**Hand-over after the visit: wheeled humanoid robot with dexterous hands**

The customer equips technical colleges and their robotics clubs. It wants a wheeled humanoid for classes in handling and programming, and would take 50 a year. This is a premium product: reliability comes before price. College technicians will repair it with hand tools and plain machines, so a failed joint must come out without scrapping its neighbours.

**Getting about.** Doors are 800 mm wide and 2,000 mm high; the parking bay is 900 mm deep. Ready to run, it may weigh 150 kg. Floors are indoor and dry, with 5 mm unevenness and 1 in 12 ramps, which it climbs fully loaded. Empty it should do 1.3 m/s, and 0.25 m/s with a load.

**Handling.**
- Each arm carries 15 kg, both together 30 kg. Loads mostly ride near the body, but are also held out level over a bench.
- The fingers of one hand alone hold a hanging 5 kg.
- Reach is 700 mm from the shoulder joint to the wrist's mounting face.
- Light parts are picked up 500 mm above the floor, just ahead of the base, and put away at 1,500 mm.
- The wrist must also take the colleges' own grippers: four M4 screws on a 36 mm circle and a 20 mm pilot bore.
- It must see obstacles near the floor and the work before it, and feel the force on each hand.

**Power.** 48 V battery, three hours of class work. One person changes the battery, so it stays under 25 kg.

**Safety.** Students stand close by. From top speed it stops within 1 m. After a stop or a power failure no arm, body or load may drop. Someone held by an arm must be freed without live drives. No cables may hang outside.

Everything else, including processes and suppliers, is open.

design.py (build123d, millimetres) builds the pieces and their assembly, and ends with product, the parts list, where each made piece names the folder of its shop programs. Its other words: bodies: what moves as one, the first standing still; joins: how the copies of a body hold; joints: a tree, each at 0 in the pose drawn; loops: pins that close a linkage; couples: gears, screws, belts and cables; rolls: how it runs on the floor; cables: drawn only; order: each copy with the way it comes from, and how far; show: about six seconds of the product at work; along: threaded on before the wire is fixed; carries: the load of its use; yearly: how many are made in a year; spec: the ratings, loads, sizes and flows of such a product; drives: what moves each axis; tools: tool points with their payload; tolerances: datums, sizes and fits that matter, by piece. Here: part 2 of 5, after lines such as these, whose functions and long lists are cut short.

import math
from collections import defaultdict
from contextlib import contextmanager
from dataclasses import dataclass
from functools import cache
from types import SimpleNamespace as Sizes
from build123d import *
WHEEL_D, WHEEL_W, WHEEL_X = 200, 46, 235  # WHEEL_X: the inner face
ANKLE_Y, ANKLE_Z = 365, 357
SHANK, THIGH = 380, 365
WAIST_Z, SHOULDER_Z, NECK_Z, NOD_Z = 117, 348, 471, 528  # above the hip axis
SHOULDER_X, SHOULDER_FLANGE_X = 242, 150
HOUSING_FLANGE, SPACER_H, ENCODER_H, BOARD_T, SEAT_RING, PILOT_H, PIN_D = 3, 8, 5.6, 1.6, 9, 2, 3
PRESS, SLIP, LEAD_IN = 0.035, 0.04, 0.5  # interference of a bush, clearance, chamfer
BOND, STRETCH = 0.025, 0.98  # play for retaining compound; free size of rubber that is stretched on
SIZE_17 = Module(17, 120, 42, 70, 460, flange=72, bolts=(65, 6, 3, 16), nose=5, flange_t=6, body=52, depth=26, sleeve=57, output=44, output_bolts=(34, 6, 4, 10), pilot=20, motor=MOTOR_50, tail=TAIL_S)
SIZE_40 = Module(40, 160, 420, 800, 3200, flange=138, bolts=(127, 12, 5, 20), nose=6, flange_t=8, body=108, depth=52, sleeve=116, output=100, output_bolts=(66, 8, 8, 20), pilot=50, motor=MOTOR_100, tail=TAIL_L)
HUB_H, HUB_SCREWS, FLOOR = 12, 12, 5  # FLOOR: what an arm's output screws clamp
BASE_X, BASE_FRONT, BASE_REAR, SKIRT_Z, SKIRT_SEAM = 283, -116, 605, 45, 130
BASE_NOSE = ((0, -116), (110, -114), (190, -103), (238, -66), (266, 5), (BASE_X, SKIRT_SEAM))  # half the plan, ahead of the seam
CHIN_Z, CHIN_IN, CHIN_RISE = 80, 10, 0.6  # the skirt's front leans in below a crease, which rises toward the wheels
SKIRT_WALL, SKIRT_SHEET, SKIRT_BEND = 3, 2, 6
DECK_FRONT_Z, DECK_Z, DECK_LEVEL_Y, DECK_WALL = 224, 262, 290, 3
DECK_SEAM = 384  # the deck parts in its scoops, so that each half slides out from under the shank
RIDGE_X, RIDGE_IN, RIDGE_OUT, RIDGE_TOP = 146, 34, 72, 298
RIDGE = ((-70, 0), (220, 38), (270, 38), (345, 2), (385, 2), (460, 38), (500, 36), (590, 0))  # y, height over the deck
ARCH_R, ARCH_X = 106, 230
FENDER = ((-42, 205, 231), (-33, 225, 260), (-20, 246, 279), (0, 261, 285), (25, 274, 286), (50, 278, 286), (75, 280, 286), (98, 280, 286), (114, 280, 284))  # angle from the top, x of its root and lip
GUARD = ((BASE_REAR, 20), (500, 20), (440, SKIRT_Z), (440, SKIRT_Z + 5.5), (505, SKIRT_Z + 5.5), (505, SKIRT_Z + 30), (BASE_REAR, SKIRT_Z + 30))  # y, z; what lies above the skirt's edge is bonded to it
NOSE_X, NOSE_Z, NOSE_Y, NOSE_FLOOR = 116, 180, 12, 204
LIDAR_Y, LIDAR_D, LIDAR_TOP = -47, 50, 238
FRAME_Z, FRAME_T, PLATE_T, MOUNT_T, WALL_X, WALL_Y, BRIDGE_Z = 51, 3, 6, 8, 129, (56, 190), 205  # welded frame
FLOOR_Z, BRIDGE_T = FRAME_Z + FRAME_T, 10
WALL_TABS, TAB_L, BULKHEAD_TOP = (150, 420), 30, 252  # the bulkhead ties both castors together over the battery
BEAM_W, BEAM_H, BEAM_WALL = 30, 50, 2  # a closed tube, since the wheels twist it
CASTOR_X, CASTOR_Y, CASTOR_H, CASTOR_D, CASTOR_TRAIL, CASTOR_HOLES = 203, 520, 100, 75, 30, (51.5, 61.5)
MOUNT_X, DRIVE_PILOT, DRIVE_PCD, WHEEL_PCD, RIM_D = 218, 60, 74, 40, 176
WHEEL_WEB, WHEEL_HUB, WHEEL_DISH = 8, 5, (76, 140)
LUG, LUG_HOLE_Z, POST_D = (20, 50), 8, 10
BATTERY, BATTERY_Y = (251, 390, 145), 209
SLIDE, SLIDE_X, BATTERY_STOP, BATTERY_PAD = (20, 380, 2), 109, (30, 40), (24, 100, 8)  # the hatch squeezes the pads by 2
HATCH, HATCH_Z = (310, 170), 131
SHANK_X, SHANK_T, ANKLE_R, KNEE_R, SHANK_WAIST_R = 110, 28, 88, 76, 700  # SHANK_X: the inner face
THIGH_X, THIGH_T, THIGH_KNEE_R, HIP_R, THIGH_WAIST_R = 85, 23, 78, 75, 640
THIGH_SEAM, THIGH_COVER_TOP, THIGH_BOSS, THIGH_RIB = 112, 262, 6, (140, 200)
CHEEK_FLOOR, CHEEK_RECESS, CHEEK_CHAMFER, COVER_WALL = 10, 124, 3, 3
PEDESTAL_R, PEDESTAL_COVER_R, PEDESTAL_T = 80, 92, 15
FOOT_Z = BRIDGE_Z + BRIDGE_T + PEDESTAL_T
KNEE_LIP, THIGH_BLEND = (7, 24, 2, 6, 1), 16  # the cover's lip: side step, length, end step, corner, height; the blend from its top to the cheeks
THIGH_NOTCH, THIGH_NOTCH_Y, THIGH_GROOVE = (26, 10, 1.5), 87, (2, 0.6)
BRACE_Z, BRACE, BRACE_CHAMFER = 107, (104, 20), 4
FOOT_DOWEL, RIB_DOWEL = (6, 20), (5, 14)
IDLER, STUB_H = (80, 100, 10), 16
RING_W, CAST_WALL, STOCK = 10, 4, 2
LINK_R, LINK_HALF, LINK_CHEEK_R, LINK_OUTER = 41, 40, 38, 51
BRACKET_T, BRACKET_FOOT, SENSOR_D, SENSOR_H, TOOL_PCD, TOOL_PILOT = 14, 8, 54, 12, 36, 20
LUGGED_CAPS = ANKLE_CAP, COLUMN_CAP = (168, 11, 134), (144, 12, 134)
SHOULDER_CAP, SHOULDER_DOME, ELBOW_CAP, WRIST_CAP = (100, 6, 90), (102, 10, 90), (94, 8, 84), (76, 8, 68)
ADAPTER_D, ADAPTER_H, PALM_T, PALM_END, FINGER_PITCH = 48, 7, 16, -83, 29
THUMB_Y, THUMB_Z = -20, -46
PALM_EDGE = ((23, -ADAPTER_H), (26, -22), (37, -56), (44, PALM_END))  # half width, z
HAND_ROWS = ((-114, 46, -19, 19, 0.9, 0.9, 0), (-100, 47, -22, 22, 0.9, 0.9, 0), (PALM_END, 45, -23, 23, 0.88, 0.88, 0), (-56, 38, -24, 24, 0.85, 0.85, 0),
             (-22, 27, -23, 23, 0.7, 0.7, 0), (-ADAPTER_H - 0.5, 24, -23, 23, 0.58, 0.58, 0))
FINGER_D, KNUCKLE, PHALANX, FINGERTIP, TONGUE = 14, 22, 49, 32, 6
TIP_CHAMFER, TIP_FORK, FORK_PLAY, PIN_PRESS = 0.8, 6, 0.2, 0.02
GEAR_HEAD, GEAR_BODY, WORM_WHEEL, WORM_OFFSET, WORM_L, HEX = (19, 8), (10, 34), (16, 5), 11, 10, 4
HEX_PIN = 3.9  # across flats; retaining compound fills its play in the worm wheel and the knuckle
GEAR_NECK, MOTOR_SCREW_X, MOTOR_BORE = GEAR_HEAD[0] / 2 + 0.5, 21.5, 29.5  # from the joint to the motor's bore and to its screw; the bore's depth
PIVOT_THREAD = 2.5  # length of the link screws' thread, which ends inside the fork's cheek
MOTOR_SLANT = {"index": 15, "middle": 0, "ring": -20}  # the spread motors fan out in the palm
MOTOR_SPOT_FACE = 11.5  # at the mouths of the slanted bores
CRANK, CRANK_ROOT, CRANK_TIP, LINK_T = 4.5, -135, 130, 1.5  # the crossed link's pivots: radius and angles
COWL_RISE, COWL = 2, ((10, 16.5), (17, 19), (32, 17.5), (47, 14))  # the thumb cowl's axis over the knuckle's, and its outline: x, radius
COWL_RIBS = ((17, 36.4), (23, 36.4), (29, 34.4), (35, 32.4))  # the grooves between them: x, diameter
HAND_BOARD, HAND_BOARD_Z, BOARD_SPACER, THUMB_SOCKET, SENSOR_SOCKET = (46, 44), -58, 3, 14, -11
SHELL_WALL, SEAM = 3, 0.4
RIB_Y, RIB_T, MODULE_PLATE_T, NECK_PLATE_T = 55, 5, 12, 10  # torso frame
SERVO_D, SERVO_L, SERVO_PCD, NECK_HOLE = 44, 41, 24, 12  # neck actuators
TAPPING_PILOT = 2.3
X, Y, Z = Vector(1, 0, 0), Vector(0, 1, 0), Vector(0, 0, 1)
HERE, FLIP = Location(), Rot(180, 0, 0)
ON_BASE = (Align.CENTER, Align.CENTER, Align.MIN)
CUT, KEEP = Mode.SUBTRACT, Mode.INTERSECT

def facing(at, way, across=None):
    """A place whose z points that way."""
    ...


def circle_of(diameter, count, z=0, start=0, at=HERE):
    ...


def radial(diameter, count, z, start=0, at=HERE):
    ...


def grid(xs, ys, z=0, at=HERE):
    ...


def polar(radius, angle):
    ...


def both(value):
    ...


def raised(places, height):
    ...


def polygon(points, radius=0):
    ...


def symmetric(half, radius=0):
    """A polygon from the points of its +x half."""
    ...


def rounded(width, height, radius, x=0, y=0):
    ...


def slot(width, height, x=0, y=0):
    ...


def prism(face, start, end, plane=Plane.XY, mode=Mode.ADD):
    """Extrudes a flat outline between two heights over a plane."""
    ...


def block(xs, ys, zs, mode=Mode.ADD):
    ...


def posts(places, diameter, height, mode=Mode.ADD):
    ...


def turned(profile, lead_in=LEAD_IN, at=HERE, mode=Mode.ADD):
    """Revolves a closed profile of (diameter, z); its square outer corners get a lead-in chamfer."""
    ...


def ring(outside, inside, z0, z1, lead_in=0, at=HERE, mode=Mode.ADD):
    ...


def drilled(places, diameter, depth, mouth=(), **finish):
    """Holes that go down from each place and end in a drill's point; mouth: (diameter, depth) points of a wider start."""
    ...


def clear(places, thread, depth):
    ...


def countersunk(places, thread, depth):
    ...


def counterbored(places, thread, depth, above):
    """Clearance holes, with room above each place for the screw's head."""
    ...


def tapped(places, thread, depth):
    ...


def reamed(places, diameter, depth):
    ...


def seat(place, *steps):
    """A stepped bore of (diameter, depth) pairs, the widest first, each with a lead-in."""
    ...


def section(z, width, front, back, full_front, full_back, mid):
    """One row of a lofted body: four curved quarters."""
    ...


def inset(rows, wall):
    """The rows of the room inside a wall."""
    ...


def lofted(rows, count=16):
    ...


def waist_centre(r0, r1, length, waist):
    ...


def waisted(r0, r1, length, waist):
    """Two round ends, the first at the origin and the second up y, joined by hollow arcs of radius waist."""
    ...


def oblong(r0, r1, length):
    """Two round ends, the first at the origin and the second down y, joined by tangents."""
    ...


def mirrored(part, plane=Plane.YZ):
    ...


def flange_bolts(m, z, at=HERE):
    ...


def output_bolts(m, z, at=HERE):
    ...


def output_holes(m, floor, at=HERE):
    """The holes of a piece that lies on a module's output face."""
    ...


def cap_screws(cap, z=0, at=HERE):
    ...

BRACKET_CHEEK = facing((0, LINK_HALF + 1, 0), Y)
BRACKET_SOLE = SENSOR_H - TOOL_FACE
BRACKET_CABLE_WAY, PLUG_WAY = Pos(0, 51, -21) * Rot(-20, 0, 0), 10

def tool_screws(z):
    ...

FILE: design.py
def make_wrist_bracket():
    inner, outer, top = LINK_HALF + 1, LINK_HALF + 1 + BRACKET_T, BRACKET_SOLE + BRACKET_FOOT
    with BuildPart() as bracket:
        with BuildSketch(Plane.YZ) as side:
            add(polygon([(-40, BRACKET_SOLE), (outer, BRACKET_SOLE), (outer, 50), (inner, 50), (inner, top), (-40, top)]))
            fillet(side.vertices().sort_by_distance((outer, BRACKET_SOLE))[0], 27)
            fillet(side.vertices().sort_by_distance((inner, top))[0], 11)
        extrude(amount=50, both=True)
        with BuildSketch(Plane.XZ) as front:
            Circle(39)
            Rectangle(SENSOR_D, 80, align=(Align.CENTER, Align.MAX))
            fillet([v for v in front.vertices() if -40 < v.Y < -10], 40)
        extrude(amount=60, both=True, mode=KEEP)
        with BuildSketch(Plane.XY.offset(BRACKET_SOLE)):
            Rectangle(80, 50, align=(Align.CENTER, Align.MAX))
            Circle(SENSOR_D / 2, mode=CUT)
        extrude(amount=BRACKET_FOOT, mode=CUT)
        seat(BRACKET_CHEEK * Pos(0, 0, BRACKET_T), (56, BRACKET_T - FLOOR), (SIZE_17.pilot, BRACKET_T))
        output_holes(SIZE_17, FLOOR, BRACKET_CHEEK)
        tapped(cap_screws(WRIST_CAP, BRACKET_T, BRACKET_CHEEK * Rot(0, 0, 180)), 2.5, 7)
        prism(slot(PLUG_WAY, 13, 0, -29.5), -inner, -outer, Plane.XZ, CUT)  # the hand's lead passes with its plug on
        drilled([BRACKET_CABLE_WAY], PLUG_WAY, 38)
        countersunk(circle_of(TOOL_PCD, 4, top, 20), 4, BRACKET_FOOT)
        drilled([Pos(0, 0, top)], 16, BRACKET_FOOT + 0.5)
    return bracket.part


def make_force_sensor():
    with BuildPart() as sensor:
        turned([(12, SENSOR_H), (SENSOR_D, SENSOR_H), (SENSOR_D, 0), (TOOL_PILOT - SLIP, 0), (TOOL_PILOT - SLIP, -PILOT_H), (12, -PILOT_H)])
        posts(circle_of(TOOL_PCD, 4, SENSOR_H, 20), 4, -9, CUT)
        posts(tool_screws(0), 4, 9, CUT)
    return sensor.part


def make_seam_ring(t):
    with BuildPart() as band:
        ring(t.band + 3.4, STRETCH * t.band, 0.2, RING_W, 0.4)
    return band.part


# ================================================================ hands; a digit lies along x with its back toward +z
ACROSS = Rot(90, 0, 0)  # turns z onto a finger joint's axis
MIDDLE_JOINT = X * math.hypot(PHALANX, WORM_OFFSET)
PHALANX_LEAN = Rot(0, math.degrees(math.atan2(WORM_OFFSET, PHALANX)), 0)  # the phalanx lies on its worm's axis, which falls toward the middle joint
ROOT_PIVOT, TIP_PIVOT = polar(CRANK, CRANK_ROOT), polar(CRANK, CRANK_TIP)
LINK_LENGTH = (MIDDLE_JOINT + TIP_PIVOT - ROOT_PIVOT).length


def linkage(flex):
    """The fingertip's bend and the link's slope, both against the phalanx, at a bend of the knuckle."""
    root = polar(CRANK, CRANK_ROOT + flex) - MIDDLE_JOINT
    spread = math.acos((CRANK ** 2 + root.length ** 2 - LINK_LENGTH ** 2) / (2 * CRANK * root.length))
    angle = math.degrees(math.atan2(root.Y, root.X) - spread) % 360
    link = polar(CRANK, angle) - root
    return CRANK_TIP - angle, math.degrees(math.atan2(link.Y, link.X))


def hexagon(width):
    return polygon([polar(width / math.sqrt(3), 60 * k) for k in range(6)])


MOTOR_HOLES = [facing(Vector(MOTOR_SCREW_X, WORM_OFFSET) + way * 1.5, way) for way in (Y, Z, -Z)]


def make_finger_motor():
    """Motor and planetary gear lie in the round body; their self-locking worm passes over the wheel in the head."""
    (d, width), worm = GEAR_HEAD, facing((0, WORM_OFFSET, 0), X)
    with BuildPart() as case:
        ring(d, 0, *both(width / 2), 0.6)
        block(both(WORM_L / 2), (0, WORM_OFFSET), both(width / 2))
        ring(width, 0, *both(WORM_L / 2), at=worm)
        ring(GEAR_BODY[0] - SLIP, 0, WORM_L / 2, WORM_L / 2 + GEAR_BODY[1], 0.3, worm)
        ring(2 * HEX + 0.1, 0, *both(width / 2), mode=CUT)
        ring(WORM_WHEEL[0] + 0.2, 0, *both(WORM_WHEEL[1] / 2 + 0.1), mode=CUT)
        posts(MOTOR_HOLES, 2, 4, CUT)
    return case.part


def make_finger_motor_output():
    """The worm wheel, drawn at its pitch circle, grips its hub through a tolerance ring."""
    with BuildPart() as wheel:
        ring(2 * HEX, 0, *both(GEAR_HEAD[1] / 2 + 0.05))
        ring(WORM_WHEEL[0], 0, *both(WORM_WHEEL[1] / 2))
        prism(hexagon(HEX + 0.02), *both(FINGER_D), mode=CUT)
    return wheel.part


def make_hexagon_pin():
    with BuildPart() as pin:
        prism(hexagon(HEX_PIN), *both(FINGER_D / 2 - 0.2))
    return pin.part


def make_knuckle():
    r, gap = FINGER_D / 2, both((GEAR_HEAD[1] + FORK_PLAY) / 2)
    with BuildPart() as knuckle:
        block((-5.5, KNUCKLE), both(r), both(r))
        ring(FINGER_D, 0, -r, r, at=Pos(KNUCKLE, 0) * ACROSS)
        block((-r, GEAR_NECK), both(r), gap, CUT)
        block((KNUCKLE - GEAR_NECK, KNUCKLE + r), gap, both(r), CUT)
        for place in (HERE, Pos(KNUCKLE, 0) * ACROSS):
            prism(hexagon(HEX + BOND), -r, r, Plane(place), CUT)
        tapped([Pos(KNUCKLE, 0) * ACROSS * Pos(ROOT_PIVOT + Z * r)], 2, 4)
    return knuckle.part


PHALANX_SCREW = Pos(MOTOR_SCREW_X, 0, FINGER_D / 2 - 1)


def make_phalanx():
    r, end = FINGER_D / 2, PHALANX + 4
    with BuildPart() as phalanx:
        turned([(GEAR_BODY[0], GEAR_NECK), (FINGER_D, GEAR_NECK), (FINGER_D, PHALANX - 8), (10, PHALANX + 2), (6, end), (0, end),
                (0, GEAR_NECK + MOTOR_BORE), (GEAR_BODY[0], GEAR_NECK + MOTOR_BORE)], 0.3, facing((0, 0, 0), X))
        for side in both(1):
            block((PHALANX - r - 1, end), (side * TONGUE / 2, side * r), both(r), CUT)
        reamed([Pos(PHALANX, 0) * ACROSS * Pos(0, 0, TONGUE / 2)], 2.03, TONGUE)
        counterbored([PHALANX_SCREW], 2, 1.5, 2)
    return phalanx.part


def make_fingertip():
    r = FINGER_D / 2
    with BuildPart() as tip:
        prism(Rot(0, 0, 90) * oblong(r, 4.5, FINGERTIP - 4.5), -r, r, Plane.XZ)
        chamfer([e for e in tip.edges() if abs(e.center().Y) > r - 0.1], TIP_CHAMFER)
        block((-r, TIP_FORK), both((TONGUE + FORK_PLAY) / 2), both(r), CUT)
        reamed([ACROSS * Pos(0, 0, r)], 1.98, FINGER_D)
        tapped([ACROSS * Pos(TIP_PIVOT + Z * r)], 2, 5)
    return tip.part


PAD_PLACE = Rot(0, -math.degrees(math.asin((FINGER_D / 2 - 4.5) / (FINGERTIP - 4.5))), 0) * Pos(18, 0, -FINGER_D / 2) * FLIP


def make_finger_pad():
    with BuildPart() as pad:
        prism(rounded(19, 11, 3), 0, 1.5)
    return pad.part


def make_finger_link():
    with BuildPart() as link:
        prism(slot(LINK_LENGTH + 6, 6, LINK_LENGTH / 2), 0, LINK_T)
        reamed(grid((0, LINK_LENGTH), [0], LINK_T), 3, LINK_T)
    return link.part


def make_pivot_screw():
    with BuildPart() as screw:
        turned([(0, -PIVOT_THREAD), (2, -PIVOT_THREAD), (2, 0), (2.95, 0), (2.95, LINK_T + 0.3), (4.5, LINK_T + 0.3), (4.5, LINK_T + 1.5), (0, LINK_T + 1.5)], 0)
        prism(hexagon(1.5), LINK_T + 0.5, LINK_T + 2, mode=CUT)
    return screw.part


def digit_roots(side):
    """Where each digit turns in the palm: x along the digit, z along its first axis."""
    fingers = {name: facing((0, k * FINGER_PITCH, PALM_END - GEAR_NECK), X * side, -Z) for k, name in enumerate(MOTOR_SLANT, -1)}
    return {"thumb": facing((-side * WORM_OFFSET, THUMB_Y - GEAR_NECK, THUMB_Z), Z, -Y), **fingers}


def palm_motors(side):
    """The motors of those axes; their bodies all lie in the palm's middle plane."""
    return {name: facing(root.position, -Z * side, Y) if name == "thumb" else facing(root.position, -X, Z) * Rot(0, 0, MOTOR_SLANT[name]) for name, root in digit_roots(side).items()}


def palm_screws(side, spots, height=0):
    return [facing((side * (PALM_T / 2 + height), y, z), X * side) for y, z in spots]


PALM_MOTOR_SCREWS, MOTOR_SCREW_SUNK = [tuple((at * Pos(MOTOR_SCREW_X, WORM_OFFSET)).position)[1:] for at in palm_motors(1).values()], 2
PALM_FLANK = Edge.make_line(*((0, y, z) for y, z in PALM_EDGE[1:3]))
PALM_EDGE_SCREWS = grid(both(3.5), [0], at=facing(PALM_FLANK @ 0.1, X.cross(PALM_FLANK % 0)))
PALM_COVER_SCREWS = [(y, -27) for y in both(15)]
PALM_BOARD_SCREWS = [(y, HAND_BOARD_Z - 6) for y in both(19)]
ADAPTER_SCREWS = grid([0], both(16))


def palm_spot_faces():
    """The floors on which the slanted motor bores start, each just under the palm's end."""
    floors = []
    for name, slant in MOTOR_SLANT.items():
        if slant:
            worm, lean = palm_motors(1)[name] * facing((0, WORM_OFFSET, 0), -X), math.radians(abs(slant))
            rise = PALM_END + LEAD_IN + MOTOR_SPOT_FACE / 2 * math.sin(lean) - worm.position.Z
            floors.append((slant, worm * Pos(0, 0, -rise / math.cos(lean))))
    return floors


def make_palm():
    with BuildPart() as palm:
        prism(symmetric(PALM_EDGE), *both(PALM_T / 2), Plane.YZ)
        prism(rounded(40, 24, 3.5, THUMB_Y - 20, THUMB_Z + 2), *both(PALM_T), Plane.YZ, CUT)
        prism(rounded(16, 22, 5, 0, -25), *both(PALM_T), Plane.YZ, CUT)  # cable window
        for at in palm_motors(1).values():
            reamed([at * facing((WORM_L / 2 - 1, WORM_OFFSET, 0), -X)], GEAR_BODY[0], GEAR_BODY[1] + 1)
        posts([floor for _, floor in palm_spot_faces()], MOTOR_SPOT_FACE, MOTOR_SPOT_FACE, CUT)
        for side in both(1):
            counterbored(palm_screws(side, PALM_MOTOR_SCREWS, -MOTOR_SCREW_SUNK), 2, 2, MOTOR_SCREW_SUNK)
        tapped(PALM_EDGE_SCREWS, 2, 5)
        tapped(palm_screws(1, PALM_COVER_SCREWS + PALM_BOARD_SCREWS), 2.5, PALM_T + 1)
        tapped(raised(ADAPTER_SCREWS, -ADAPTER_H), 4, 11)
        drilled([Pos(0, 0, -ADAPTER_H)], 10, 9)
    return palm.part


def make_tool_adapter():
    with BuildPart() as adapter:
        ring(ADAPTER_D, TOOL_PILOT, -ADAPTER_H, 0, LEAD_IN)
        countersunk(ADAPTER_SCREWS, 4, ADAPTER_H)
        countersunk([p * FLIP for p in tool_screws(-ADAPTER_H)], 4, ADAPTER_H)
    return adapter.part


def hand_cover(end):
    """A dome on the +x face of the palm, open toward the fingers."""
    turn = Rot(0, 0, 90)
    room = [(z + past, *rest) for (z, *_), (_, *rest), past in zip(HAND_ROWS, inset(HAND_ROWS, 2), (-1, 0, 0, 0, 0, 1))]
    with BuildPart() as cover:
        block((PALM_T / 2, 40), both(60), (end, 0))
        add(turn * lofted(room, 10), mode=CUT)
        posts(palm_screws(1, PALM_COVER_SCREWS), 9, 20)
        add(turn * lofted(HAND_ROWS, 10), mode=KEEP)
        counterbored(palm_screws(1, PALM_COVER_SCREWS, 2), 2.5, 2, 20)
    return cover.part


def make_left_hand_back():
    guard = [(z, width + 1.5, front - 1.5, back + 1.5, *rest) for z, width, front, back, *rest in HAND_ROWS[:2]]
    with BuildPart() as cover:
        add(Rot(0, 0, 90) * lofted(guard, 2))  # the knuckle guard wraps round both edges
        prism(Rot(0, 0, 90) * Face(section(0, 45, -18, 18, 0.9, 0.9, 0)), -120, -90, mode=CUT)
        block((-40, -PALM_T / 2 + 1), both(60), (-120, 0), CUT)
        add(hand_cover(HAND_ROWS[1][0] - 2))
    return cover.part


def make_right_hand_back():
    return mirrored(make_left_hand_back())


def make_right_palm_cover():
    end, edge = HAND_ROWS[1][0], THUMB_Y + 2
    notch, middle = 34, THUMB_Z - 4
    with BuildPart() as cover:
        block((PALM_T / 2, 40), (-60, edge + 2), (end, middle - notch / 2))  # the inner wall ends square, under the notch
        add(Rot(0, 0, 90) * lofted(HAND_ROWS, 10), mode=KEEP)
        add(hand_cover(end))
        prism(rounded(50, notch, 8, edge - 22, middle), 0, 40, Plane.YZ, CUT)  # the thumb swings here
        block((PALM_T / 2 + 2, 40), (-60, edge), (end, THUMB_Z), CUT)  # and folds down here
    return cover.part


def make_left_palm_cover():
    return mirrored(make_right_palm_cover())


def make_thumb_cowl():
    """A ribbed cone, widest at the palm."""
    r, (start, _), (end, _) = FINGER_D / 2, COWL[0], COWL[-1]
    with BuildPart() as cowl:
        with BuildSketch(Plane.XY.offset(COWL_RISE)):
            with BuildLine():
                Spline(*COWL)
                Polyline(COWL[-1], (end, 0), (start, 0), COWL[0])
            make_face()
        revolve(axis=Axis(Z * COWL_RISE, X))
        for x, d in COWL_RIBS:
            ring(44, d, x, x + 1.5, at=facing(Z * COWL_RISE, X), mode=CUT)
        block((0, end), (-r - 3.5, r + 2), (-20, r), CUT)  # the link runs on one side, the motor's lead on the other
        prism(polygon([(start, -9), (KNUCKLE + r, -9), (end, -4), (end, -20), (start, -20)]), *both(20), Plane.XZ, CUT)
        ring(2 * GEAR_NECK, 0, *both(GEAR_HEAD[1] / 2 + 1), at=Pos(KNUCKLE, 0) * ACROSS, mode=CUT)
        ring(FINGER_D + 1.5, 0, -WORM_L / 2 - 2, end, at=Pos(KNUCKLE, 0) * PHALANX_LEAN * facing(Z * WORM_OFFSET, X), mode=CUT)
    return cowl.part


def hand_board_place(side):
    return facing((side * (PALM_T / 2 + BOARD_SPACER), 0, HAND_BOARD_Z), X * side, Y * side)


def make_hand_board():
    with BuildPart() as board:
        prism(rounded(*HAND_BOARD, 0), 0, BOARD_T)
        posts([Pos(y, z - HAND_BOARD_Z) for y, z in PALM_BOARD_SCREWS], 2.7, BOARD_T, CUT)
    return board.part


# ================================================================ column; a cheek is drawn flat, its inner face on z = 0 and its length up y
def cheek_place(x):
    return facing((x, 0, 0), X if x > 0 else -X, Y if x > 0 else -Y)


def cheek_hub(at, thick):
    """Where a cheek is bolted to a module's output or to an idler stub, under its cap."""
    seat(at * Pos(0, 0, thick), (CHEEK_RECESS, thick - CHEEK_FLOOR), (SIZE_40.pilot, thick))
    output_holes(SIZE_40, CHEEK_FLOOR, at)
    tapped(cap_screws(COLUMN_CAP, thick, at), 2.5, 7)


def make_idler_stub():
    bore = IDLER[0] - BOND
    with BuildPart() as stub:
        turned([(40, PILOT_H), (SIZE_40.pilot - SLIP, PILOT_H), (SIZE_40.pilot - SLIP, 0), (bore + 5, 0), (bore + 5, IDLER[2] - STUB_H), (bore, IDLER[2] - STUB_H), (bore, -STUB_H), (40, -STUB_H)])
        tapped(output_bolts(SIZE_40, 0), SIZE_40.output_bolts[2], STUB_H + 3)
    return stub.part


FOOT_BOLTS = grid(both(WALL_X - 12), both(62), PEDESTAL_T)  # close to the frame's walls
UPRIGHT_X = {1: SHANK_X - SIZE_40.seat, -1: STUB_H - IDLER[2] - SHANK_X}  # outer faces
UPRIGHT_BOLTS, UPRIGHT_DOWELS, PEDESTAL_SCREW_Z = both(55), both(71), 272 - ANKLE_Z


def upright_middle(side):
    return UPRIGHT_X[side] - side * PEDESTAL_T / 2


def upright_bolts():
    return [p * FLIP for p in grid([upright_middle(side) for side in both(1)], UPRIGHT_BOLTS, 9)]


def foot_dowels():
    return grid([upright_middle(side) for side in both(1)], UPRIGHT_DOWELS, PEDESTAL_T)


def make_pedestal_foot():
    with BuildPart() as foot:
        prism(rounded(2 * WALL_X, 2 * PEDESTAL_R, 6), 0, PEDESTAL_T)
        prism(rounded(140, 100, 14, -8), 0, PEDESTAL_T, mode=CUT)
        clear(FOOT_BOLTS, 8, PEDESTAL_T)
        counterbored(upright_bolts(), 8, 6, 9)
        reamed([p * FLIP for p in raised(foot_dowels(), -PEDESTAL_T)], FOOT_DOWEL[0] - PIN_PRESS, PEDESTAL_T)
    return foot.part


def upright_blank():
    low = FOOT_Z - ANKLE_Z
    posts([HERE], 2 * PEDESTAL_R, -PEDESTAL_T)
    block(both(PEDESTAL_R), (low, 0), (-PEDESTAL_T, 0))
    prism(rounded(84, 42, 10, 0, low + 34), -PEDESTAL_T, 0, mode=CUT)
    tapped([facing((x, low, -PEDESTAL_T / 2), -Y) for x in UPRIGHT_BOLTS], 8, 17)
    reamed([facing((x, low, -PEDESTAL_T / 2), -Y) for x in UPRIGHT_DOWELS], FOOT_DOWEL[0], FOOT_DOWEL[1] / 2 + 1)
    tapped([facing((side * PEDESTAL_R, PEDESTAL_SCREW_Z, -PEDESTAL_T / 2), X * side) for side in both(1)], 3, 8)


def make_drive_upright():
    with BuildPart() as upright:
        upright_blank()
        seat(HERE, (SIZE_40.sleeve, PEDESTAL_T))
        tapped(flange_bolts(SIZE_40, 0), 5, PEDESTAL_T + 2)
    return upright.part


def make_idler_upright():
    with BuildPart() as upright:
        upright_blank()
        seat(HERE, (IDLER[1] + BOND, IDLER[2]), (IDLER[1] - 6, PEDESTAL_T))
    return upright.part


def pedestal_screws():
    return [facing((upright_middle(side), way * (PEDESTAL_COVER_R - 2), PEDESTAL_SCREW_Z), Y * way) for side in both(1) for way in both(1)]


def make_pedestal_cover():
    half, low, inner = SHANK_X - 2, DECK_Z - ANKLE_Z - 12, PEDESTAL_COVER_R - COVER_WALL
    with BuildPart() as cover:
        prism(slot(2 * PEDESTAL_COVER_R, 600, 0, PEDESTAL_COVER_R - 300), -half, half, Plane.YZ)
        fillet([e for e in cover.edges() if abs(e.center().X) > half - 1], 3)
        prism(slot(2 * inner, 600, 0, inner - 300), *both(half - COVER_WALL), Plane.YZ, CUT)
        prism(slot(140, 600, 0, 70 - 300), -half, half, Plane.YZ, CUT)
        block(both(200), both(200), (-600, low), CUT)
        posts(pedestal_screws(), 12, PEDESTAL_R + 2.1 - PEDESTAL_COVER_R)
        counterbored(pedestal_screws(), 3, 10, 3)
    return cover.part


BRACE_BOLTS = grid(both(42), [BRACE_Z], SHANK_T - 8)
SKIN = (92, 180, 214)  # the skin over the cable way: width, length, middle
CABLE_WAY = 34


def make_shank_cheek():
    with BuildPart() as cheek:
        prism(waisted(ANKLE_R, KNEE_R, SHANK, SHANK_WAIST_R), 0, SHANK_T)
        chamfer(cheek.edges().group_by(Axis.Z)[-1], CHEEK_CHAMFER)
        prism(rounded(CABLE_WAY, SHANK - 100, 11, 0, SHANK / 2), 0, SHANK_T - 4, mode=CUT)  # cable way
        prism(rounded(SKIN[0], SKIN[1], 12, 0, SKIN[2]), 0, SHANK_T - 4, mode=CUT)
        prism(rounded(SKIN[0] + 12, SKIN[1] + 14, 14, 0, SKIN[2]), 0, 2, mode=CUT)
        with BuildSketch():  # lightens the rim beside the pedestal
            SlotArc(Edge.make_circle((CHEEK_RECESS / 2 + ANKLE_R) / 2, start_angle=130, end_angle=410), 18)
        extrude(amount=SHANK_T - CHEEK_FLOOR, mode=CUT)
        for y in (0, SHANK):
            cheek_hub(Pos(0, y), SHANK_T)
        counterbored(BRACE_BOLTS, 6, SHANK_T - 8, 8)
    return cheek.part


def make_shank_skin():
    with BuildPart() as skin:
        prism(rounded(SKIN[0] + 11.4, SKIN[1] + 13.4, 14, 0, SKIN[2]), 0, 2)
    return skin.part


def make_shank_brace():
    width, thick = BRACE
    with BuildPart() as brace:
        prism(rounded(2 * SHANK_X, width, 6), *both(thick / 2))
        prism(rounded(2 * SHANK_X - 56, width - 44, 18), *both(thick), mode=CUT)
        chamfer([e for e in brace.edges() if abs(e.center().Z) > thick / 2 - 0.1], BRACE_CHAMFER)
        tapped([facing((side * SHANK_X, p.position.X, 0), X * side) for side in both(1) for p in BRACE_BOLTS], 6, 13)
    return brace.part


THIGH_COVER_SCREWS = grid(both(42), [THIGH_SEAM + 12], THIGH_T - 16)
THIGH_RIB_BOLTS = (THIGH_RIB[0] + 13, THIGH_RIB[1] - 13)


def knee_cover_screws(radius, at=HERE):
    return [p for angle in both(9) for p in radial(2 * radius, 1, 3.5, angle - 90, at)]


def thigh_blank():
    """What both thigh cheeks share; below the seam they lie inside the covers."""
    step, corner, centre = COVER_WALL + 0.1, 8.5, waist_centre(THIGH_KNEE_R, HIP_R, THIGH, THIGH_WAIST_R)
    cutter = centre.X - math.sqrt((THIGH_WAIST_R + step - corner + 0.02) ** 2 - (centre.Y - THIGH_SEAM + 2) ** 2)
    prism(waisted(THIGH_KNEE_R, HIP_R, THIGH, THIGH_WAIST_R), 0, THIGH_T)
    block(both(100), (-100, THIGH_SEAM - 2), (0, THIGH_T), CUT)
    posts(grid(both(cutter), [THIGH_SEAM - 2]), 2 * corner, THIGH_T, CUT)  # the step runs out in the cutter's radius
    prism(waisted(THIGH_KNEE_R - step, HIP_R - step, THIGH, THIGH_WAIST_R + step), 0, THIGH_T)
    posts([HERE], 2 * THIGH_KNEE_R - 12, -THIGH_BOSS)
    for pocket in (rounded(80, 46, 12, 0, 225), *(rounded(22, 46, 9, x, 167) for x in both(38))):
        prism(pocket, 0, THIGH_T - 4, mode=CUT)
    prism(rounded(CABLE_WAY, 80, 11, 0, THIGH - 90), 0, THIGH_T - 3, mode=CUT)  # cable way
    prism(slot(*THIGH_NOTCH[:2], 0, THIGH_NOTCH_Y), THIGH_T - THIGH_NOTCH[2], THIGH_T, mode=CUT)
    prism(rounded(200, THIGH_GROOVE[0], 0, 0, THIGH_SEAM - 2), THIGH_T - THIGH_GROOVE[1], THIGH_T, mode=CUT)  # the covers' seam runs on across the cheek
    prism(rounded(60, 50, 12, 0, 109), 0, THIGH_T - 4, mode=CUT)
    cheek_hub(Pos(0, THIGH), THIGH_T)
    tapped([p * FLIP for p in grid([0], THIGH_RIB_BOLTS)], 6, 13)
    counterbored(THIGH_COVER_SCREWS, 2.9, THIGH_T - 16, 16)
    tapped(knee_cover_screws(THIGH_KNEE_R - step), 3, 7)


def make_thigh_drive_cheek():
    with BuildPart() as cheek:
        thigh_blank()
        out = SHANK_X - THIGH_X
        seat(Pos(0, 0, THIGH_T), (SIZE_40.flange + 0.6, THIGH_T - out + SIZE_40.seat), (SIZE_40.sleeve, THIGH_T + THIGH_BOSS))
        tapped(flange_bolts(SIZE_40, out - SIZE_40.seat), 5, 16)
    return cheek.part

def make_thigh_idler_cheek():
    with BuildPart() as cheek:
        thigh_blank()
        with BuildSketch(Plane.XY.offset(-THIGH_BOSS)):  # lightens the ring round the bearing
            for start, end in ((125, 248), (292, 415)):
                SlotArc(Edge.make_circle(IDLER[1] / 2 + 10, start_angle=start, end_angle=end), 17)
        extrude(amount=THIGH_BOSS + 5, mode=CUT)
        seat(Pos(0, 0, THIGH_T), (IDLER[1] + BOND, THIGH_X + THIGH_T - SHANK_X + STUB_H), (IDLER[1] - 6, THIGH_T + THIGH_BOSS))
    return cheek.part


def thigh_rib_bolts(side):
    return [facing((side * (THIGH_X - 5), 0, z), -X * side) for z in THIGH_RIB_BOLTS]


def make_thigh_rib():
    with BuildPart() as rib:
        block(both(THIGH_X), (-25, 15), THIGH_RIB)
        block(both(THIGH_X - 5), (-20, 15), THIGH_RIB, CUT)
        clear(thigh_rib_bolts(1) + thigh_rib_bolts(-1), 6, 5)
    return rib.part


def thigh_cover_crown(top, blend=0):
    """Takes off all above the cover's arched top, which falls toward the front and sweeps up at the cheeks."""
    slope, radius = Plane((0, 0, top), X, (0, -100, -37)), 330
    with BuildSketch(slope) as above:
        Rectangle(2 * THIGH_X - 2 * COVER_WALL if blend else 300, 400)
        with Locations((0, -radius)):
            Circle(radius, mode=CUT)
        if blend:
            fillet(above.vertices().group_by(Axis.Y)[0], blend)
            Rectangle(300, 200, align=(Align.CENTER, Align.MIN))
    extrude(above.sketch, 120, both=True, mode=CUT)


def knee_lip():
    """Sinks the skin round the lip that takes the cover's two screws."""
    (side, length, end, corner, height), wide = KNEE_LIP, THIGH_X + THIGH_T
    with BuildPart() as step:
        prism(rounded(2 * wide, length, 0, 0, -length / 2), -THIGH_KNEE_R - 1, 0)
        prism(rounded(2 * (wide - side), 2 * length, corner, 0, -length - end), -THIGH_KNEE_R - 1, 0, mode=CUT)
        ring(2 * (THIGH_KNEE_R - height), 0, -wide, wide, at=facing((0, 0, 0), X), mode=CUT)
    add(step.part, mode=CUT)


def make_thigh_cover():
    """The front cover; turned about, it is the rear one too."""
    wide, narrow, top = THIGH_X + THIGH_T, THIGH_X - 0.1, THIGH_COVER_TOP
    with BuildPart() as room:
        prism(waisted(THIGH_KNEE_R - COVER_WALL, HIP_R - COVER_WALL, THIGH, THIGH_WAIST_R + COVER_WALL), -wide, wide, Plane.YZ)
        thigh_cover_crown(top - COVER_WALL)
        for side in both(1):
            block((side * (narrow - 14), side * narrow), (-60, -36), (THIGH_SEAM + 6, THIGH_SEAM + 18), CUT)
    with BuildPart() as cover:
        prism(waisted(THIGH_KNEE_R, HIP_R, THIGH, THIGH_WAIST_R), -wide, wide, Plane.YZ)
        thigh_cover_crown(top, THIGH_BLEND)
        prism(symmetric([(wide, -100), (wide, THIGH_SEAM - 2), (narrow, THIGH_SEAM - 2), (narrow, top)]), SEAM / 2, 100, Plane.XZ, KEEP)
        add(room.part, mode=CUT)
        knee_lip()
        counterbored([p for side in both(1) for p in knee_cover_screws(THIGH_KNEE_R - 1.4, cheek_place(side * THIGH_X)) if p.position.Y < 0], 3, COVER_WALL, 2)
        drilled([facing((side * narrow, -42, THIGH_SEAM + 12), X * side) for side in both(1)], TAPPING_PILOT, 10)
    return cover.part


# ================================================================ base
def ease(t):
    t = min(max(t, 0), 1)
    return t * t * (3 - 2 * t)


def deck_edge(y):
    return DECK_Z - (DECK_Z - DECK_FRONT_Z) * (max(DECK_LEVEL_Y - y, 0) / (DECK_LEVEL_Y - BASE_FRONT)) ** 2


def deck_height(x, y):
    """The deck falls toward the nose and carries two ridges, each with a scoop for the shank."""
    ridge = sum((b - a) * ease((y - y0) / (y1 - y0)) for (y0, a), (y1, b) in zip(RIDGE, RIDGE[1:]))
    off = abs(x) - RIDGE_X
    return deck_edge(y) + ridge * ease(1 - abs(off) / (RIDGE_OUT if off > 0 else RIDGE_IN))


def deck_place(x, y, under=0):
    normal = Vector(deck_height(x - 0.5, y) - deck_height(x + 0.5, y), deck_height(x, y - 0.5) - deck_height(x, y + 0.5), 1).normalized()
    return Plane(Vector(x, y, deck_height(x, y)) - normal * under, z_dir=normal).location


def below_deck(under, bottom):
    """All that lies more than under below the deck's face."""
    half = (0, 50, 90, 104, 112, 120, 129, 138, 146, 158, 176, 196, 210, 220, 234, 260, 300)
    across = [-x for x in half[:0:-1]] + list(half)
    wires = []
    for y in range(BASE_FRONT - 19, BASE_REAR + 20, 18):
        points = [Vector(x, y, deck_height(x, y) - under / Plane(deck_place(x, y)).z_dir.Z) for x in across]
        corners = [points[-1], (across[-1], y, bottom), (across[0], y, bottom), points[0]]
        wires.append(Wire([Edge.make_spline(points, parameters=across), *(Edge.make_line(a, b) for a, b in zip(corners, corners[1:]))]))
    return Solid.make_loft(wires).split(Plane.XY.offset(RIDGE_TOP - under), Keep.BOTTOM)


def above_edge(under):
    """Side view of what lies above the deck's edge, lowered by under."""
    start = BASE_FRONT - 20
    with BuildSketch() as side:
        with BuildLine():
            Bezier((start, deck_edge(start) - under), ((start + DECK_LEVEL_Y) / 2, DECK_Z - under), (DECK_LEVEL_Y, DECK_Z - under))
            Polyline((DECK_LEVEL_Y, DECK_Z - under), (700, DECK_Z - under), (700, 400), (start, 400), (start, deck_edge(start) - under))
        make_face()
    return side.face()


def base_plan(wall=0, rear=SKIRT_SEAM, lean=0):
    """The base from above, drawn in by wall, and its front by lean."""
    points = [Vector(-x, y) for x, y in BASE_NOSE[:0:-1]] + [Vector(p) for p in BASE_NOSE]
    inward = [X, *(Z.cross(c - a).normalized() for a, c in zip(points, points[2:])), -X]
    points = [p + n * (wall + lean * n.Y ** 2) for p, n in zip(points, inward)]
    corners = [points[-1], *([(points[-1].X, rear), (points[0].X, rear)] if rear > SKIRT_SEAM else []), points[0]]
    with BuildSketch() as plan:
        with BuildLine():
            Spline(*points, tangents=(-Y, Y))
            Polyline(*corners)
        make_face()
        if rear == BASE_REAR:
            fillet(plan.vertices().group_by(Axis.Y)[-1], SKIRT_BEND + SKIRT_SHEET)
    return plan.face()


def nose_plan(gap=0):
    return symmetric([(NOSE_X + gap, -160), (NOSE_X + gap, -78 + gap), (48 + gap, NOSE_Y + gap)], 16)


def deck_screws(side):
    return [deck_place(side * x, y) for x, y in ((246, -10), (266, 370), (262, 562))]


@cache
def whole_deck():
    with BuildPart() as deck:
        add(below_deck(0, 200))
        add(below_deck(DECK_WALL, 190), mode=CUT)
        prism(base_plan(0, BASE_REAR), 205, 400, mode=KEEP)
        prism(nose_plan(0.6), 200, 400, mode=CUT)
        prism(rounded(2 * SHANK_X, 2 * PEDESTAL_COVER_R + 3, 4, 0, ANKLE_Y), 200, 400, mode=CUT)
    return deck.part


def deck_half(way):
    """What lies ahead of the seam (-1) or behind it (1)."""
    with BuildPart() as deck:
        add(whole_deck())
        block(both(300), (DECK_SEAM + way * SEAM / 2, DECK_SEAM - way * 600), (0, 400), CUT)
        clear([p for p in raised(deck_screws(1) + deck_screws(-1), 1) if (p.position.Y - DECK_SEAM) * way > 0], 4, DECK_WALL + 1)
    return deck.part


def make_deck():
    return deck_half(-1)


def make_rear_deck():
    return deck_half(1)


def nose_screws(side):
    return [facing((side * 105, BASE_FRONT + 4, 191), -Y), Pos(side * 101, -93, DECK_FRONT_Z + 1.1)]


def skirt_lugs(side):
    """The frame's lugs, each with its screw hole at the origin and z outward."""
    z = FLOOR_Z + LUG_HOLE_Z
    return [facing((side * (BASE_X - wall), y, z), X * side, Y * side) for y, wall in ((116, SKIRT_WALL + 1), (160, SKIRT_SHEET), (487, SKIRT_SHEET))]


def hatch_lugs():
    return [facing((side * (WALL_X + FRAME_T + LUG[0] / 2), BASE_REAR - SKIRT_SHEET, HATCH_Z), Y, -X) for side in both(1)]


def fender_section(root, lip):
    low, high = ARCH_R - 2, ARCH_R + 23
    with BuildSketch() as shape:
        with BuildLine():
            Bezier((lip, low), (lip + 2, low + 17), (root + 2, low + 2), (root, high))
            Polyline((root, high), (root - 3, low), (lip, low))
        make_face()
    return shape.face()


def skirt_body(wall, past, mode):
    crease = Matrix([[1, 0, 0, 0], [0, 1, 0, 0], [0, CHIN_RISE, 1, CHIN_Z - CHIN_RISE * BASE_FRONT]])
    foot, upright = (base_plan(wall, SKIRT_SEAM + 5 * past, lean) for lean in (CHIN_IN, 0))
    loft([Pos(0, 0, SKIRT_Z - past) * foot, upright.transform_geometry(crease), Pos(0, 0, DECK_Z + past) * upright], ruled=True, mode=mode)


@cache
def make_left_skirt():
    """Half of the front skirt; the halves are bonded and filled"""
    axle = facing((0, 0, WHEEL_D / 2), X)
    with BuildPart() as skirt:
        skirt_body(0, 0, Mode.ADD)
        loft([Pos(0, 0, WHEEL_D / 2) * Rot(90 - angle, 0, 0) * fender_section(root, lip) for angle, root, lip in FENDER])
        skirt_body(SKIRT_WALL, 1, CUT)
        block((-300, 0.04), (-200, 200), (0, 300), CUT)  # half of the bond line
        block((238, 259), (-17, -3), (222, 260))  # boss under the deck
        block((BASE_X - SKIRT_WALL - 1, BASE_X - 1.5), (106, 126), (FLOOR_Z, FLOOR_Z + LUG[1]))
        prism(above_edge(DECK_WALL + 0.1), *both(300), Plane.YZ, CUT)
        ring(2 * ARCH_R, 0, ARCH_X, 300, at=axle, mode=CUT)
        block((ARCH_X - 4, ARCH_X + 1), (-73.5, -60), (CHIN_Z, 175), CUT)  # blunts the arch's inner edge
        prism(rounded(2 * NOSE_X + 1, 120, 8, 0, NOSE_Z + 59.5), 60, 200, Plane.XZ, CUT)
        block((94, 124), (BASE_FRONT + 6.5, -86), (170, DECK_FRONT_Z - 3))  # lug behind the nose panel
        block((94, 124), (BASE_FRONT + 4, -100), (164, NOSE_Z - 2))
        drilled([*raised(nose_screws(1), -2), *raised(deck_screws(1)[:1], -2)], TAPPING_PILOT, 13)
        counterbored(raised(skirt_lugs(1)[:1], 3), 4, 3, 6)
    return skirt.part


def make_right_skirt():
    return mirrored(make_left_skirt())


def nose_recess(wall):
    floor = symmetric([(80 + wall, -125), (26 + wall, -16 + wall)], 12)
    mouth = symmetric([(120 + wall, -125.5), (44 + wall, 8 + wall)], 16)
    return Solid.make_loft([(Pos(0, 0, NOSE_FLOOR - wall) * floor).outer_wire(), (Pos(0, 0, 252) * mouth).outer_wire()], ruled=True)


def make_nose_panel():
    with BuildPart() as room:
        prism(base_plan(SKIRT_WALL), NOSE_Z - 1, 300)
        prism(above_edge(DECK_WALL), *both(300), Plane.YZ, CUT)
        add(nose_recess(3.5), mode=CUT)
        for side in both(1):
            block((side * 96, side * 112), (BASE_FRONT, BASE_FRONT + 6.4), (184, 198), CUT)
            block((side * 95, side * 108), (-100, -86), (DECK_FRONT_Z - 2.9, 260), CUT)
    with BuildPart() as panel:
        prism(base_plan(), NOSE_Z - 1, 300)
        prism(nose_plan(), 0, 300, mode=KEEP)
        prism(rounded(2 * NOSE_X + 0.2, 120, 8, 0, NOSE_Z + 60), -100, 200, Plane.XZ, KEEP)
        prism(above_edge(0), *both(300), Plane.YZ, CUT)
        add([nose_recess(0), room.part], mode=CUT)
        turned([(0, -1), (LIDAR_D + 11, -1), (LIDAR_D + 11, 2), (LIDAR_D + 8, 3.5), (0, 3.5)], 0, Pos(0, LIDAR_Y, NOSE_FLOOR))  # ring round the dome
        posts([Pos(0, LIDAR_Y, NOSE_Z)], LIDAR_D + 4, 40, CUT)
        counterbored(nose_screws(1) + nose_screws(-1), 2.9, 4, 8)
    return panel.part


def rear_panel(x, z):
    return facing((x, BASE_REAR, z), Y)


STOP_PLACE, SWITCH_PLACE, CHARGE_PLACE = rear_panel(200, 225), rear_panel(-196, 225), rear_panel(-236, 205)


def make_rear_skirt():
    with BuildPart() as skirt:
        for wall, mode in ((0, Mode.ADD), (SKIRT_SHEET, CUT)):
            prism(rounded(2 * (BASE_X - wall), 2 * (BASE_REAR - wall), SKIRT_BEND + SKIRT_SHEET - wall), SKIRT_Z, 300, mode=mode)
        block(both(300), (-700, SKIRT_SEAM + 0.2), (0, 300), CUT)
        prism(above_edge(DECK_WALL + 0.1), *both(300), Plane.YZ, CUT)
        prism(rounded(2 * WALL_X + 2, BRIDGE_Z - FRAME_Z, 2, 0, (FRAME_Z + BRIDGE_Z) / 2 + 1), -700, -500, Plane.XZ, CUT)  # battery opening
        posts([STOP_PLACE, SWITCH_PLACE, CHARGE_PLACE], 22.3, -SKIRT_SHEET, CUT)  # IEC 60947-5-1 panel holes
        posts(skirt_lugs(1)[1:] + skirt_lugs(-1)[1:] + hatch_lugs(), 5, SKIRT_SHEET, CUT)
    return skirt.part


def make_castor_guard():
    with BuildPart() as guard:
        for wall, mode in ((SKIRT_SHEET, Mode.ADD), (2 * SKIRT_SHEET, CUT)):
            prism(rounded(2 * (BASE_X - wall), 2 * (BASE_REAR - wall), SKIRT_BEND + SKIRT_SHEET - wall), 0, 100, mode=mode)
        prism(polygon(GUARD), *both(300), Plane.YZ, KEEP)
        block(both(WALL_X + 10), (0, BASE_REAR), (FRAME_Z - 0.5, 100), CUT)  # the battery passes here
    return guard.part


def make_hatch():
    with BuildPart() as hatch:
        prism(rounded(*HATCH, 8), 0, SKIRT_SHEET)
        posts([Pos(p.position.X, 0) for p in hatch_lugs()], 5, SKIRT_SHEET, CUT)
        for y in range(-40, 41, 20):
            prism(slot(160, 5, 0, y), 0, SKIRT_SHEET, mode=CUT)
    return hatch.part


# Bought electric units: name, body (length, width, height), grams. Each has a flange with two holes 8 beyond its ends.
UNITS = {"Wheel driver": ("two-axis servo driver 48 V 2 x 15 A, CAN, with safe torque off", (130, 80, 36), 480),
         "Fuse block": ("fuse block 58 V: drives 80 A, charging 20 A, converter and brakes 10 A, brake release 3 A", (90, 50, 38), 260),
         "Distributor": ("fused distribution block 58 V, 40 A, 30 A, 30 A, 15 A, 7.5 A, 5 A, 3 A, with signal terminals", (90, 50, 38), 220),
         "Contactor": ("DC contactor 48 V 100 A with precharge, coil 24 V", (56, 44, 60), 380),
         "Safety relay": ("two-channel safety relay 24 V with radio stop, instant and delayed contacts", (100, 24, 90), 220),
         "Converter": ("DC converter 48 V to 24 V 10 A and 12 V 10 A", (130, 70, 36), 620),
         "Brake chopper": ("brake chopper, on at 57 V, with resistor 5 ohm 200 W and thermal cut-out", (130, 44, 30), 420),
         "Battery socket": ("blind-mate battery socket 48 V 120 A, with guide pins, floating 4 mm", (70, 24, 50), 120),
         "Computer": ("embedded computer 24 V 60 W with fan, three GMSL camera inputs, Wi-Fi and 5G", (130, 110, 36), 950),
         "Motion controller": ("motion controller 24 V 15 W, four CAN ports, with fused 48 V outlets", (120, 56, 34), 420),
         "Speaker": ("speaker and microphone module 12 V 5 W", (104, 36, 20), 110)}
UNIT_FLANGE, UNIT_THREAD = 3, 3
FLOOR_UNITS = [(name, Pos(x, y, FLOOR_Z) * Rot(0, 0, turn)) for name, x, y, turn in (
    ("Wheel driver", 0, 130, 0), ("Battery socket", 0, BATTERY_Y - 12, 0), ("Fuse block", -175, 370, 90), ("Contactor", -175, 262, 90), ("Contactor", -175, 170, 90),
    ("Safety relay", -238, 262, 90), ("Converter", 178, 340, 90), ("Distributor", 178, 170, 90), ("Brake chopper", 242, 262, 90))]


def unit_screws(name, at=HERE, z=0):
    return grid(both(UNITS[name][1][0] / 2 + 8), [0], z, at)


def make_unit(name):
    length, width, height = UNITS[name][1]
    with BuildPart() as unit:
        prism(rounded(length, width, 3), 0, height)
        prism(rounded(length + 28, 18, 3), 0, UNIT_FLANGE)
        clear(unit_screws(name, z=UNIT_FLANGE), UNIT_THREAD, UNIT_FLANGE)
    return unit.part


def make_battery():
    with BuildPart() as pack:
        Box(*BATTERY, align=ON_BASE)
        fillet(pack.edges().filter_by(Axis.Y), 6)
        prism(slot(110, 30, 0, 85), -BATTERY[1] / 2, 30 - BATTERY[1] / 2, Plane.XZ, CUT)  # grip
        prism(rounded(84, 40, 6, 0, 105), 8 - BATTERY[1] / 2, 30 - BATTERY[1] / 2, Plane.XZ, CUT)  # the fingers hook behind its lip
    return pack.part


FLOOR_WINDOWS = ((both(98), (235, 582)), (both(62), (98, 184)), ((84, 118), (98, 190)), ((-118, -84), (98, 190)), ((145, 230), (128, 212)), ((145, 230), (233, 257)), ((145, 230), (277, 403)),
                 ((-260, -145), (144, 194)), ((-260, -145), (236, 288)), ((-252, -145), (331, 413)), ((240, 266), (204, 320)))  # spans of x and y


def make_frame_floor():
    edge, mount, tail, beam = BASE_X - 5, MOUNT_X + MOUNT_T, WALL_X + 5, WALL_Y[0] - 8
    with BuildPart() as floor:
        prism(symmetric([(44, LIDAR_Y - 27), (44, beam), (150, beam), (MOUNT_X - 14, -58), (mount, -58), (mount, 104), (edge, 104), (edge, 444), (tail, 444), (tail, BASE_REAR - 4)], 4), 0, FRAME_T)
        for (x0, x1), (y0, y1) in FLOOR_WINDOWS:
            prism(polygon([(x0, y0), (x1, y0), (x1, y1), (x0, y1)], 10), 0, FRAME_T, mode=CUT)
        for place in grid(both(WALL_X + FRAME_T / 2), WALL_TABS):
            prism(place * rounded(FRAME_T + 0.2, TAB_L + 0.2, 0), 0, FRAME_T, mode=CUT)
        tapped([p for name, at in FLOOR_UNITS for p in unit_screws(name, at, -FRAME_Z)] + [Pos(0, LIDAR_Y, FRAME_T) * p for p in STAND_SCREWS], UNIT_THREAD, FRAME_T + 2)
    return floor.part


def make_frame_wall():
    start, end, low = WALL_Y[0] + BEAM_W, BASE_REAR - SKIRT_SHEET - 1, FLOOR_Z + BEAM_H
    with BuildPart() as wall:
        prism(polygon([(start, FLOOR_Z), (end, FLOOR_Z), (end, BRIDGE_Z), (WALL_Y[1] + 80, BRIDGE_Z), (WALL_Y[1], low), (start, low)]), 0, FRAME_T)
        for y in WALL_TABS:
            block((y - TAB_L / 2, y + TAB_L / 2), (FRAME_Z, FLOOR_Z), (0, FRAME_T))
        for window in (rounded(190, 80, 20, ANKLE_Y, 122), rounded(46, 70, 14, CASTOR_Y + 42, 155), rounded(90, 22, 10, CASTOR_Y + 20, 77), rounded(32, 44, 14, WALL_Y[1] + 44, 98)):
            prism(window, 0, FRAME_T, mode=CUT)
    return wall.part


def make_frame_beam():
    with BuildPart() as beam:
        for wall, mode in ((0, Mode.ADD), (BEAM_WALL, CUT)):
            prism(rounded(BEAM_W - 2 * wall, BEAM_H - 2 * wall, 2 * BEAM_WALL - wall), *both(MOUNT_X + MOUNT_T), mode=mode)
    return beam.part


def make_frame_bridge():
    with BuildPart() as bridge:
        prism(rounded(2 * WALL_X + 16, 2 * PEDESTAL_R, 6), 0, BRIDGE_T)
        prism(rounded(206, 128, 16), 0, BRIDGE_T, mode=CUT)
        tapped(raised(FOOT_BOLTS, BRIDGE_T - PEDESTAL_T), 8, BRIDGE_T + 3)
    return bridge.part


def drive_bolts(z):
    return circle_of(DRIVE_PCD, 4, z, 45)


def make_drive_mount():
    low = FLOOR_Z - WHEEL_D / 2
    with BuildPart() as mount:
        prism(symmetric([(56, low), (56, 20), (30, 48)]), 0, MOUNT_T)
        posts([HERE], DRIVE_PILOT + 0.4, MOUNT_T, CUT)
        clear(drive_bolts(MOUNT_T), 6, MOUNT_T)
    return mount.part


def castor_bolts(z):
    return grid(both(CASTOR_HOLES[0] / 2), both(CASTOR_HOLES[1] / 2), z)


PAD_X = (WALL_X + FRAME_T - CASTOR_X, BASE_X - SKIRT_SHEET - PLATE_T - CASTOR_X)


def make_castor_pad():
    with BuildPart() as pad:
        block(PAD_X, both(50), (0, PLATE_T))
        for x, width in ((-52, 26), (0, 30)):
            for y in both(26):
                prism(rounded(width, 30, 8, x, y), 0, PLATE_T, mode=CUT)
        tapped(castor_bolts(PLATE_T), 8, PLATE_T + 3)
    return pad.part


def make_frame_bulkhead():
    foot, wall = CASTOR_H + PLATE_T, WALL_X + FRAME_T
    with BuildPart() as bulkhead:
        prism(symmetric([(wall, BRIDGE_Z), (wall, foot), (wall + 118, foot), (wall + 118, foot + 10), (wall + 28, BULKHEAD_TOP)]), *both(FRAME_T / 2))
        posts(grid(both(wall + 44), [foot + 42], -FRAME_T / 2), 42, FRAME_T, CUT)
    return bulkhead.part


def make_battery_stop():
    with BuildPart() as stop:
        block(both(BATTERY_STOP[0] / 2), (0, BATTERY_STOP[1]), (0, PLATE_T))
    return stop.part


def make_frame_lug():
    with BuildPart() as lug:
        block(both(LUG[0] / 2), (-LUG_HOLE_Z, LUG[1] - LUG_HOLE_Z), (-PLATE_T, 0))
        tapped([HERE], 4, PLATE_T + 2)
    return lug.part


def deck_post(foot):
    with BuildPart() as post:
        posts([HERE], POST_D, foot - DECK_Z + DECK_WALL)
        tapped([HERE], 4, 10)
    return post.part


LIDAR_SCREWS, STAND_SCREWS, STAND = grid(both(38), [0]), grid(both(20), [0]), 100


def make_lidar_stand():
    """A length of square tube, lying along y."""
    with BuildPart() as stand:
        for wall, mode in ((0, Mode.ADD), (3, CUT)):
            prism(rounded(STAND - 2 * wall, STAND - 2 * wall, 6 - wall, 0, -STAND / 2), *both(25), Plane.XZ, mode)
        tapped(LIDAR_SCREWS, UNIT_THREAD, 5)
        drilled(STAND_SCREWS, 10, 4)
        clear([p * FLIP for p in raised(STAND_SCREWS, -STAND)], UNIT_THREAD, 3)
    return stand.part


def make_lidar():
    top = LIDAR_TOP - FLOOR_Z - STAND
    with BuildPart() as lidar:
        prism(rounded(60, 60, 6), 0, 44)
        prism(rounded(88, 20, 4), 0, UNIT_FLANGE)
        posts([HERE], LIDAR_D + 1, top - LIDAR_D / 2 - 3)
        with Locations((0, 0, top - LIDAR_D / 2)):
            Sphere(LIDAR_D / 2)
        clear(raised(LIDAR_SCREWS, UNIT_FLANGE), UNIT_THREAD, UNIT_FLANGE)
    return lidar.part


WHEEL_SEAT = WHEEL_X + WHEEL_W - WHEEL_WEB - MOUNT_X  # from the gear motor's mounting face to its output flange


def make_wheel_motor():
    with BuildPart() as case:
        turned([(0, -155), (62, -155), (62, -62), (86, -62), (86, 0), (DRIVE_PILOT, 0), (DRIVE_PILOT, WHEEL_SEAT - 14), (40.1, WHEEL_SEAT - 14), (40.1, 0), (0, 0)], 1)
        posts(drive_bolts(0), 6, -12, CUT)
    return case.part


def make_wheel_motor_output():
    with BuildPart() as flange:
        turned([(0, 0.1 - WHEEL_SEAT), (40, 0.1 - WHEEL_SEAT), (40, -13.9), (54, -13.9), (54, 0), (20 - SLIP, 0), (20 - SLIP, WHEEL_HUB), (0, WHEEL_HUB)])
        posts(circle_of(WHEEL_PCD, 6), 5, -13, CUT)
    return flange.part


def make_wheel():
    edge = WHEEL_WEB - WHEEL_W
    with BuildPart() as wheel:
        turned([(20, 0), (RIM_D - 14, 0), (RIM_D - 6, -4), (RIM_D - 6, edge), (RIM_D, edge), (RIM_D, WHEEL_WEB), (WHEEL_DISH[1], WHEEL_WEB), (WHEEL_DISH[0], WHEEL_HUB), (20, WHEEL_HUB)])
        countersunk(circle_of(WHEEL_PCD, 6, WHEEL_HUB), 5, WHEEL_HUB)
    return wheel.part


def make_tyre():
    with BuildPart() as tyre:
        ring(WHEEL_D, RIM_D + 4 * BOND, WHEEL_WEB - WHEEL_W, WHEEL_WEB)
        fillet(tyre.edges().filter_by(GeomType.CIRCLE).group_by(SortBy.RADIUS)[-1], 5)
    return tyre.part


CASTOR_AXLE = facing((0, CASTOR_TRAIL, CASTOR_D / 2 - CASTOR_H), X)
# Each castor's arm swings on a rubber torsion spring, so that all four wheels keep to an uneven floor. It is drawn at its ride height, without the joint
CASTOR_PIVOT = facing((0, -16, -36), X)


def make_castor_plate():
    with BuildPart() as plate:
        prism(rounded(67, 77, 6), -2.5, 0)
        turned([(0, -2.5), (36, -2.5), (46, -6.9), (10, -6.9), (10, -14.1), (15, -14.1), (10, -16.5), (0, -16.5)], 0)  # upper race and king pin
        posts(castor_bolts(0), 8.2, -2.5, CUT)
    return plate.part


def make_castor_fork():
    _, y, z = CASTOR_PIVOT.position
    with BuildPart() as fork:
        prism(polygon([(-25, -11.5), (25, -11.5), (25, -20), (y + 8, z - 10), (-25, z - 10)], 3), *both(21.5), Plane.YZ)
        block(both(19), both(60), (-90, -14), CUT)
        turned([(0, -11.5), (50, -11.5), (46, -7), (0, -7)], 0)
        posts([HERE], 10.2, -20, CUT)
        ring(8, 0, *both(21.5), at=CASTOR_PIVOT)
    return fork.part


def make_castor_arm():
    with BuildPart() as arm:
        with BuildSketch(Plane.YZ):
            SlotArc(Edge.make_line(*((p.position.Y, p.position.Z) for p in (CASTOR_PIVOT, CASTOR_AXLE))), 26)
        extrude(amount=18.5, both=True)
        block(both(16), both(60), (-90, 0), CUT)
        ring(8, 0, *both(18.5), at=CASTOR_AXLE)
        ring(23, 0, *both(18.5), at=CASTOR_PIVOT)
        ring(20, 0, *both(18.5), at=CASTOR_PIVOT, mode=CUT)
    return arm.part


def make_castor_spring():
    with BuildPart() as spring:
        ring(20, 8, *both(18.5), at=CASTOR_PIVOT)
    return spring.part


def make_castor_wheel():
    with BuildPart() as wheel:
        ring(CASTOR_D, 8.2, *both(12.5), 3, CASTOR_AXLE)
        ring(18, 8.2, *both(15.8), at=CASTOR_AXLE)
    return wheel.part


def make_panel_device(head, rise):
    with BuildPart() as device:
        turned([(0, -45), (20, -45), (20, -13), (22, -13), (22, 0), (29.5, 0), (29.5, rise / 3), (20, rise / 3), (20, rise / 2), (head, rise / 2), (head, rise - 3), (head - 8, rise), (0, rise)], 0)
    return device.part


def make_strip(width, length, thickness):
    with BuildPart() as strip:
        Box(width, length, thickness, align=ON_BASE)
    return strip.part


def make_spacer(outside, bore, height):
    with BuildPart() as spacer:
        ring(outside, bore, 0, height)
    return spacer.part


# ================================================================ torso, drawn from the hip axis
WAIST_PLACE = Pos(0, 0, WAIST_Z) * FLIP
NECK_PLATE_Z = NECK_Z - SERVO_L
FRONT_RIB, REAR_RIB = (facing((0, way * (RIB_Y + RIB_T), 0), Y * way, -X * way) for way in both(1))  # outer faces; y is up
TORSO_UNITS = [("Computer", REAR_RIB * Pos(0, 290)), ("Motion controller", FRONT_RIB * Pos(0, 228)), ("Speaker", REAR_RIB * Pos(0, 196))]
SHELL_SCREWS = [(x, z) for half, z in ((78, 190), (100, 385)) for x in both(half)]
CHEST_SCREWS = [(x, z) for half, z in ((58, 160), (34, 398)) for x in both(half)]
CAMERA, CAMERA_SCREWS, CHEST_SPACER, BROW_SPACER = (90, 24, 24), both(22.5), 30, 15  # the spacers bring the lenses up to their windows
CHEST_WINDOW_Y = -119
BACK_PANEL, BACK_FLAT, BUTTON_PITCH = facing((0, 109, 372), Y), (136, 48), 42  # a flat for the upper stop button and the brake release
BACK_BUTTONS = {name: BACK_PANEL * Pos(k * BUTTON_PITCH, 0) for k, name in enumerate(("Release button", "Joint selector", "Stop button"), -1)}
BUTTON_LEADS = [REAR_RIB * Pos(p.position.X, p.position.Z) for p in BACK_BUTTONS.values()]  # bushed holes in the rib


def shoulder_place(side):
    return facing((side * SHOULDER_FLANGE_X, 0, SHOULDER_Z), X * side, -Z)


def plate_edge_bolts(half, thick, at=HERE, out=0):
    return [at * facing((x, way * (RIB_Y + out), -thick / 2), Y * way) for way in both(1) for x in both(half)]
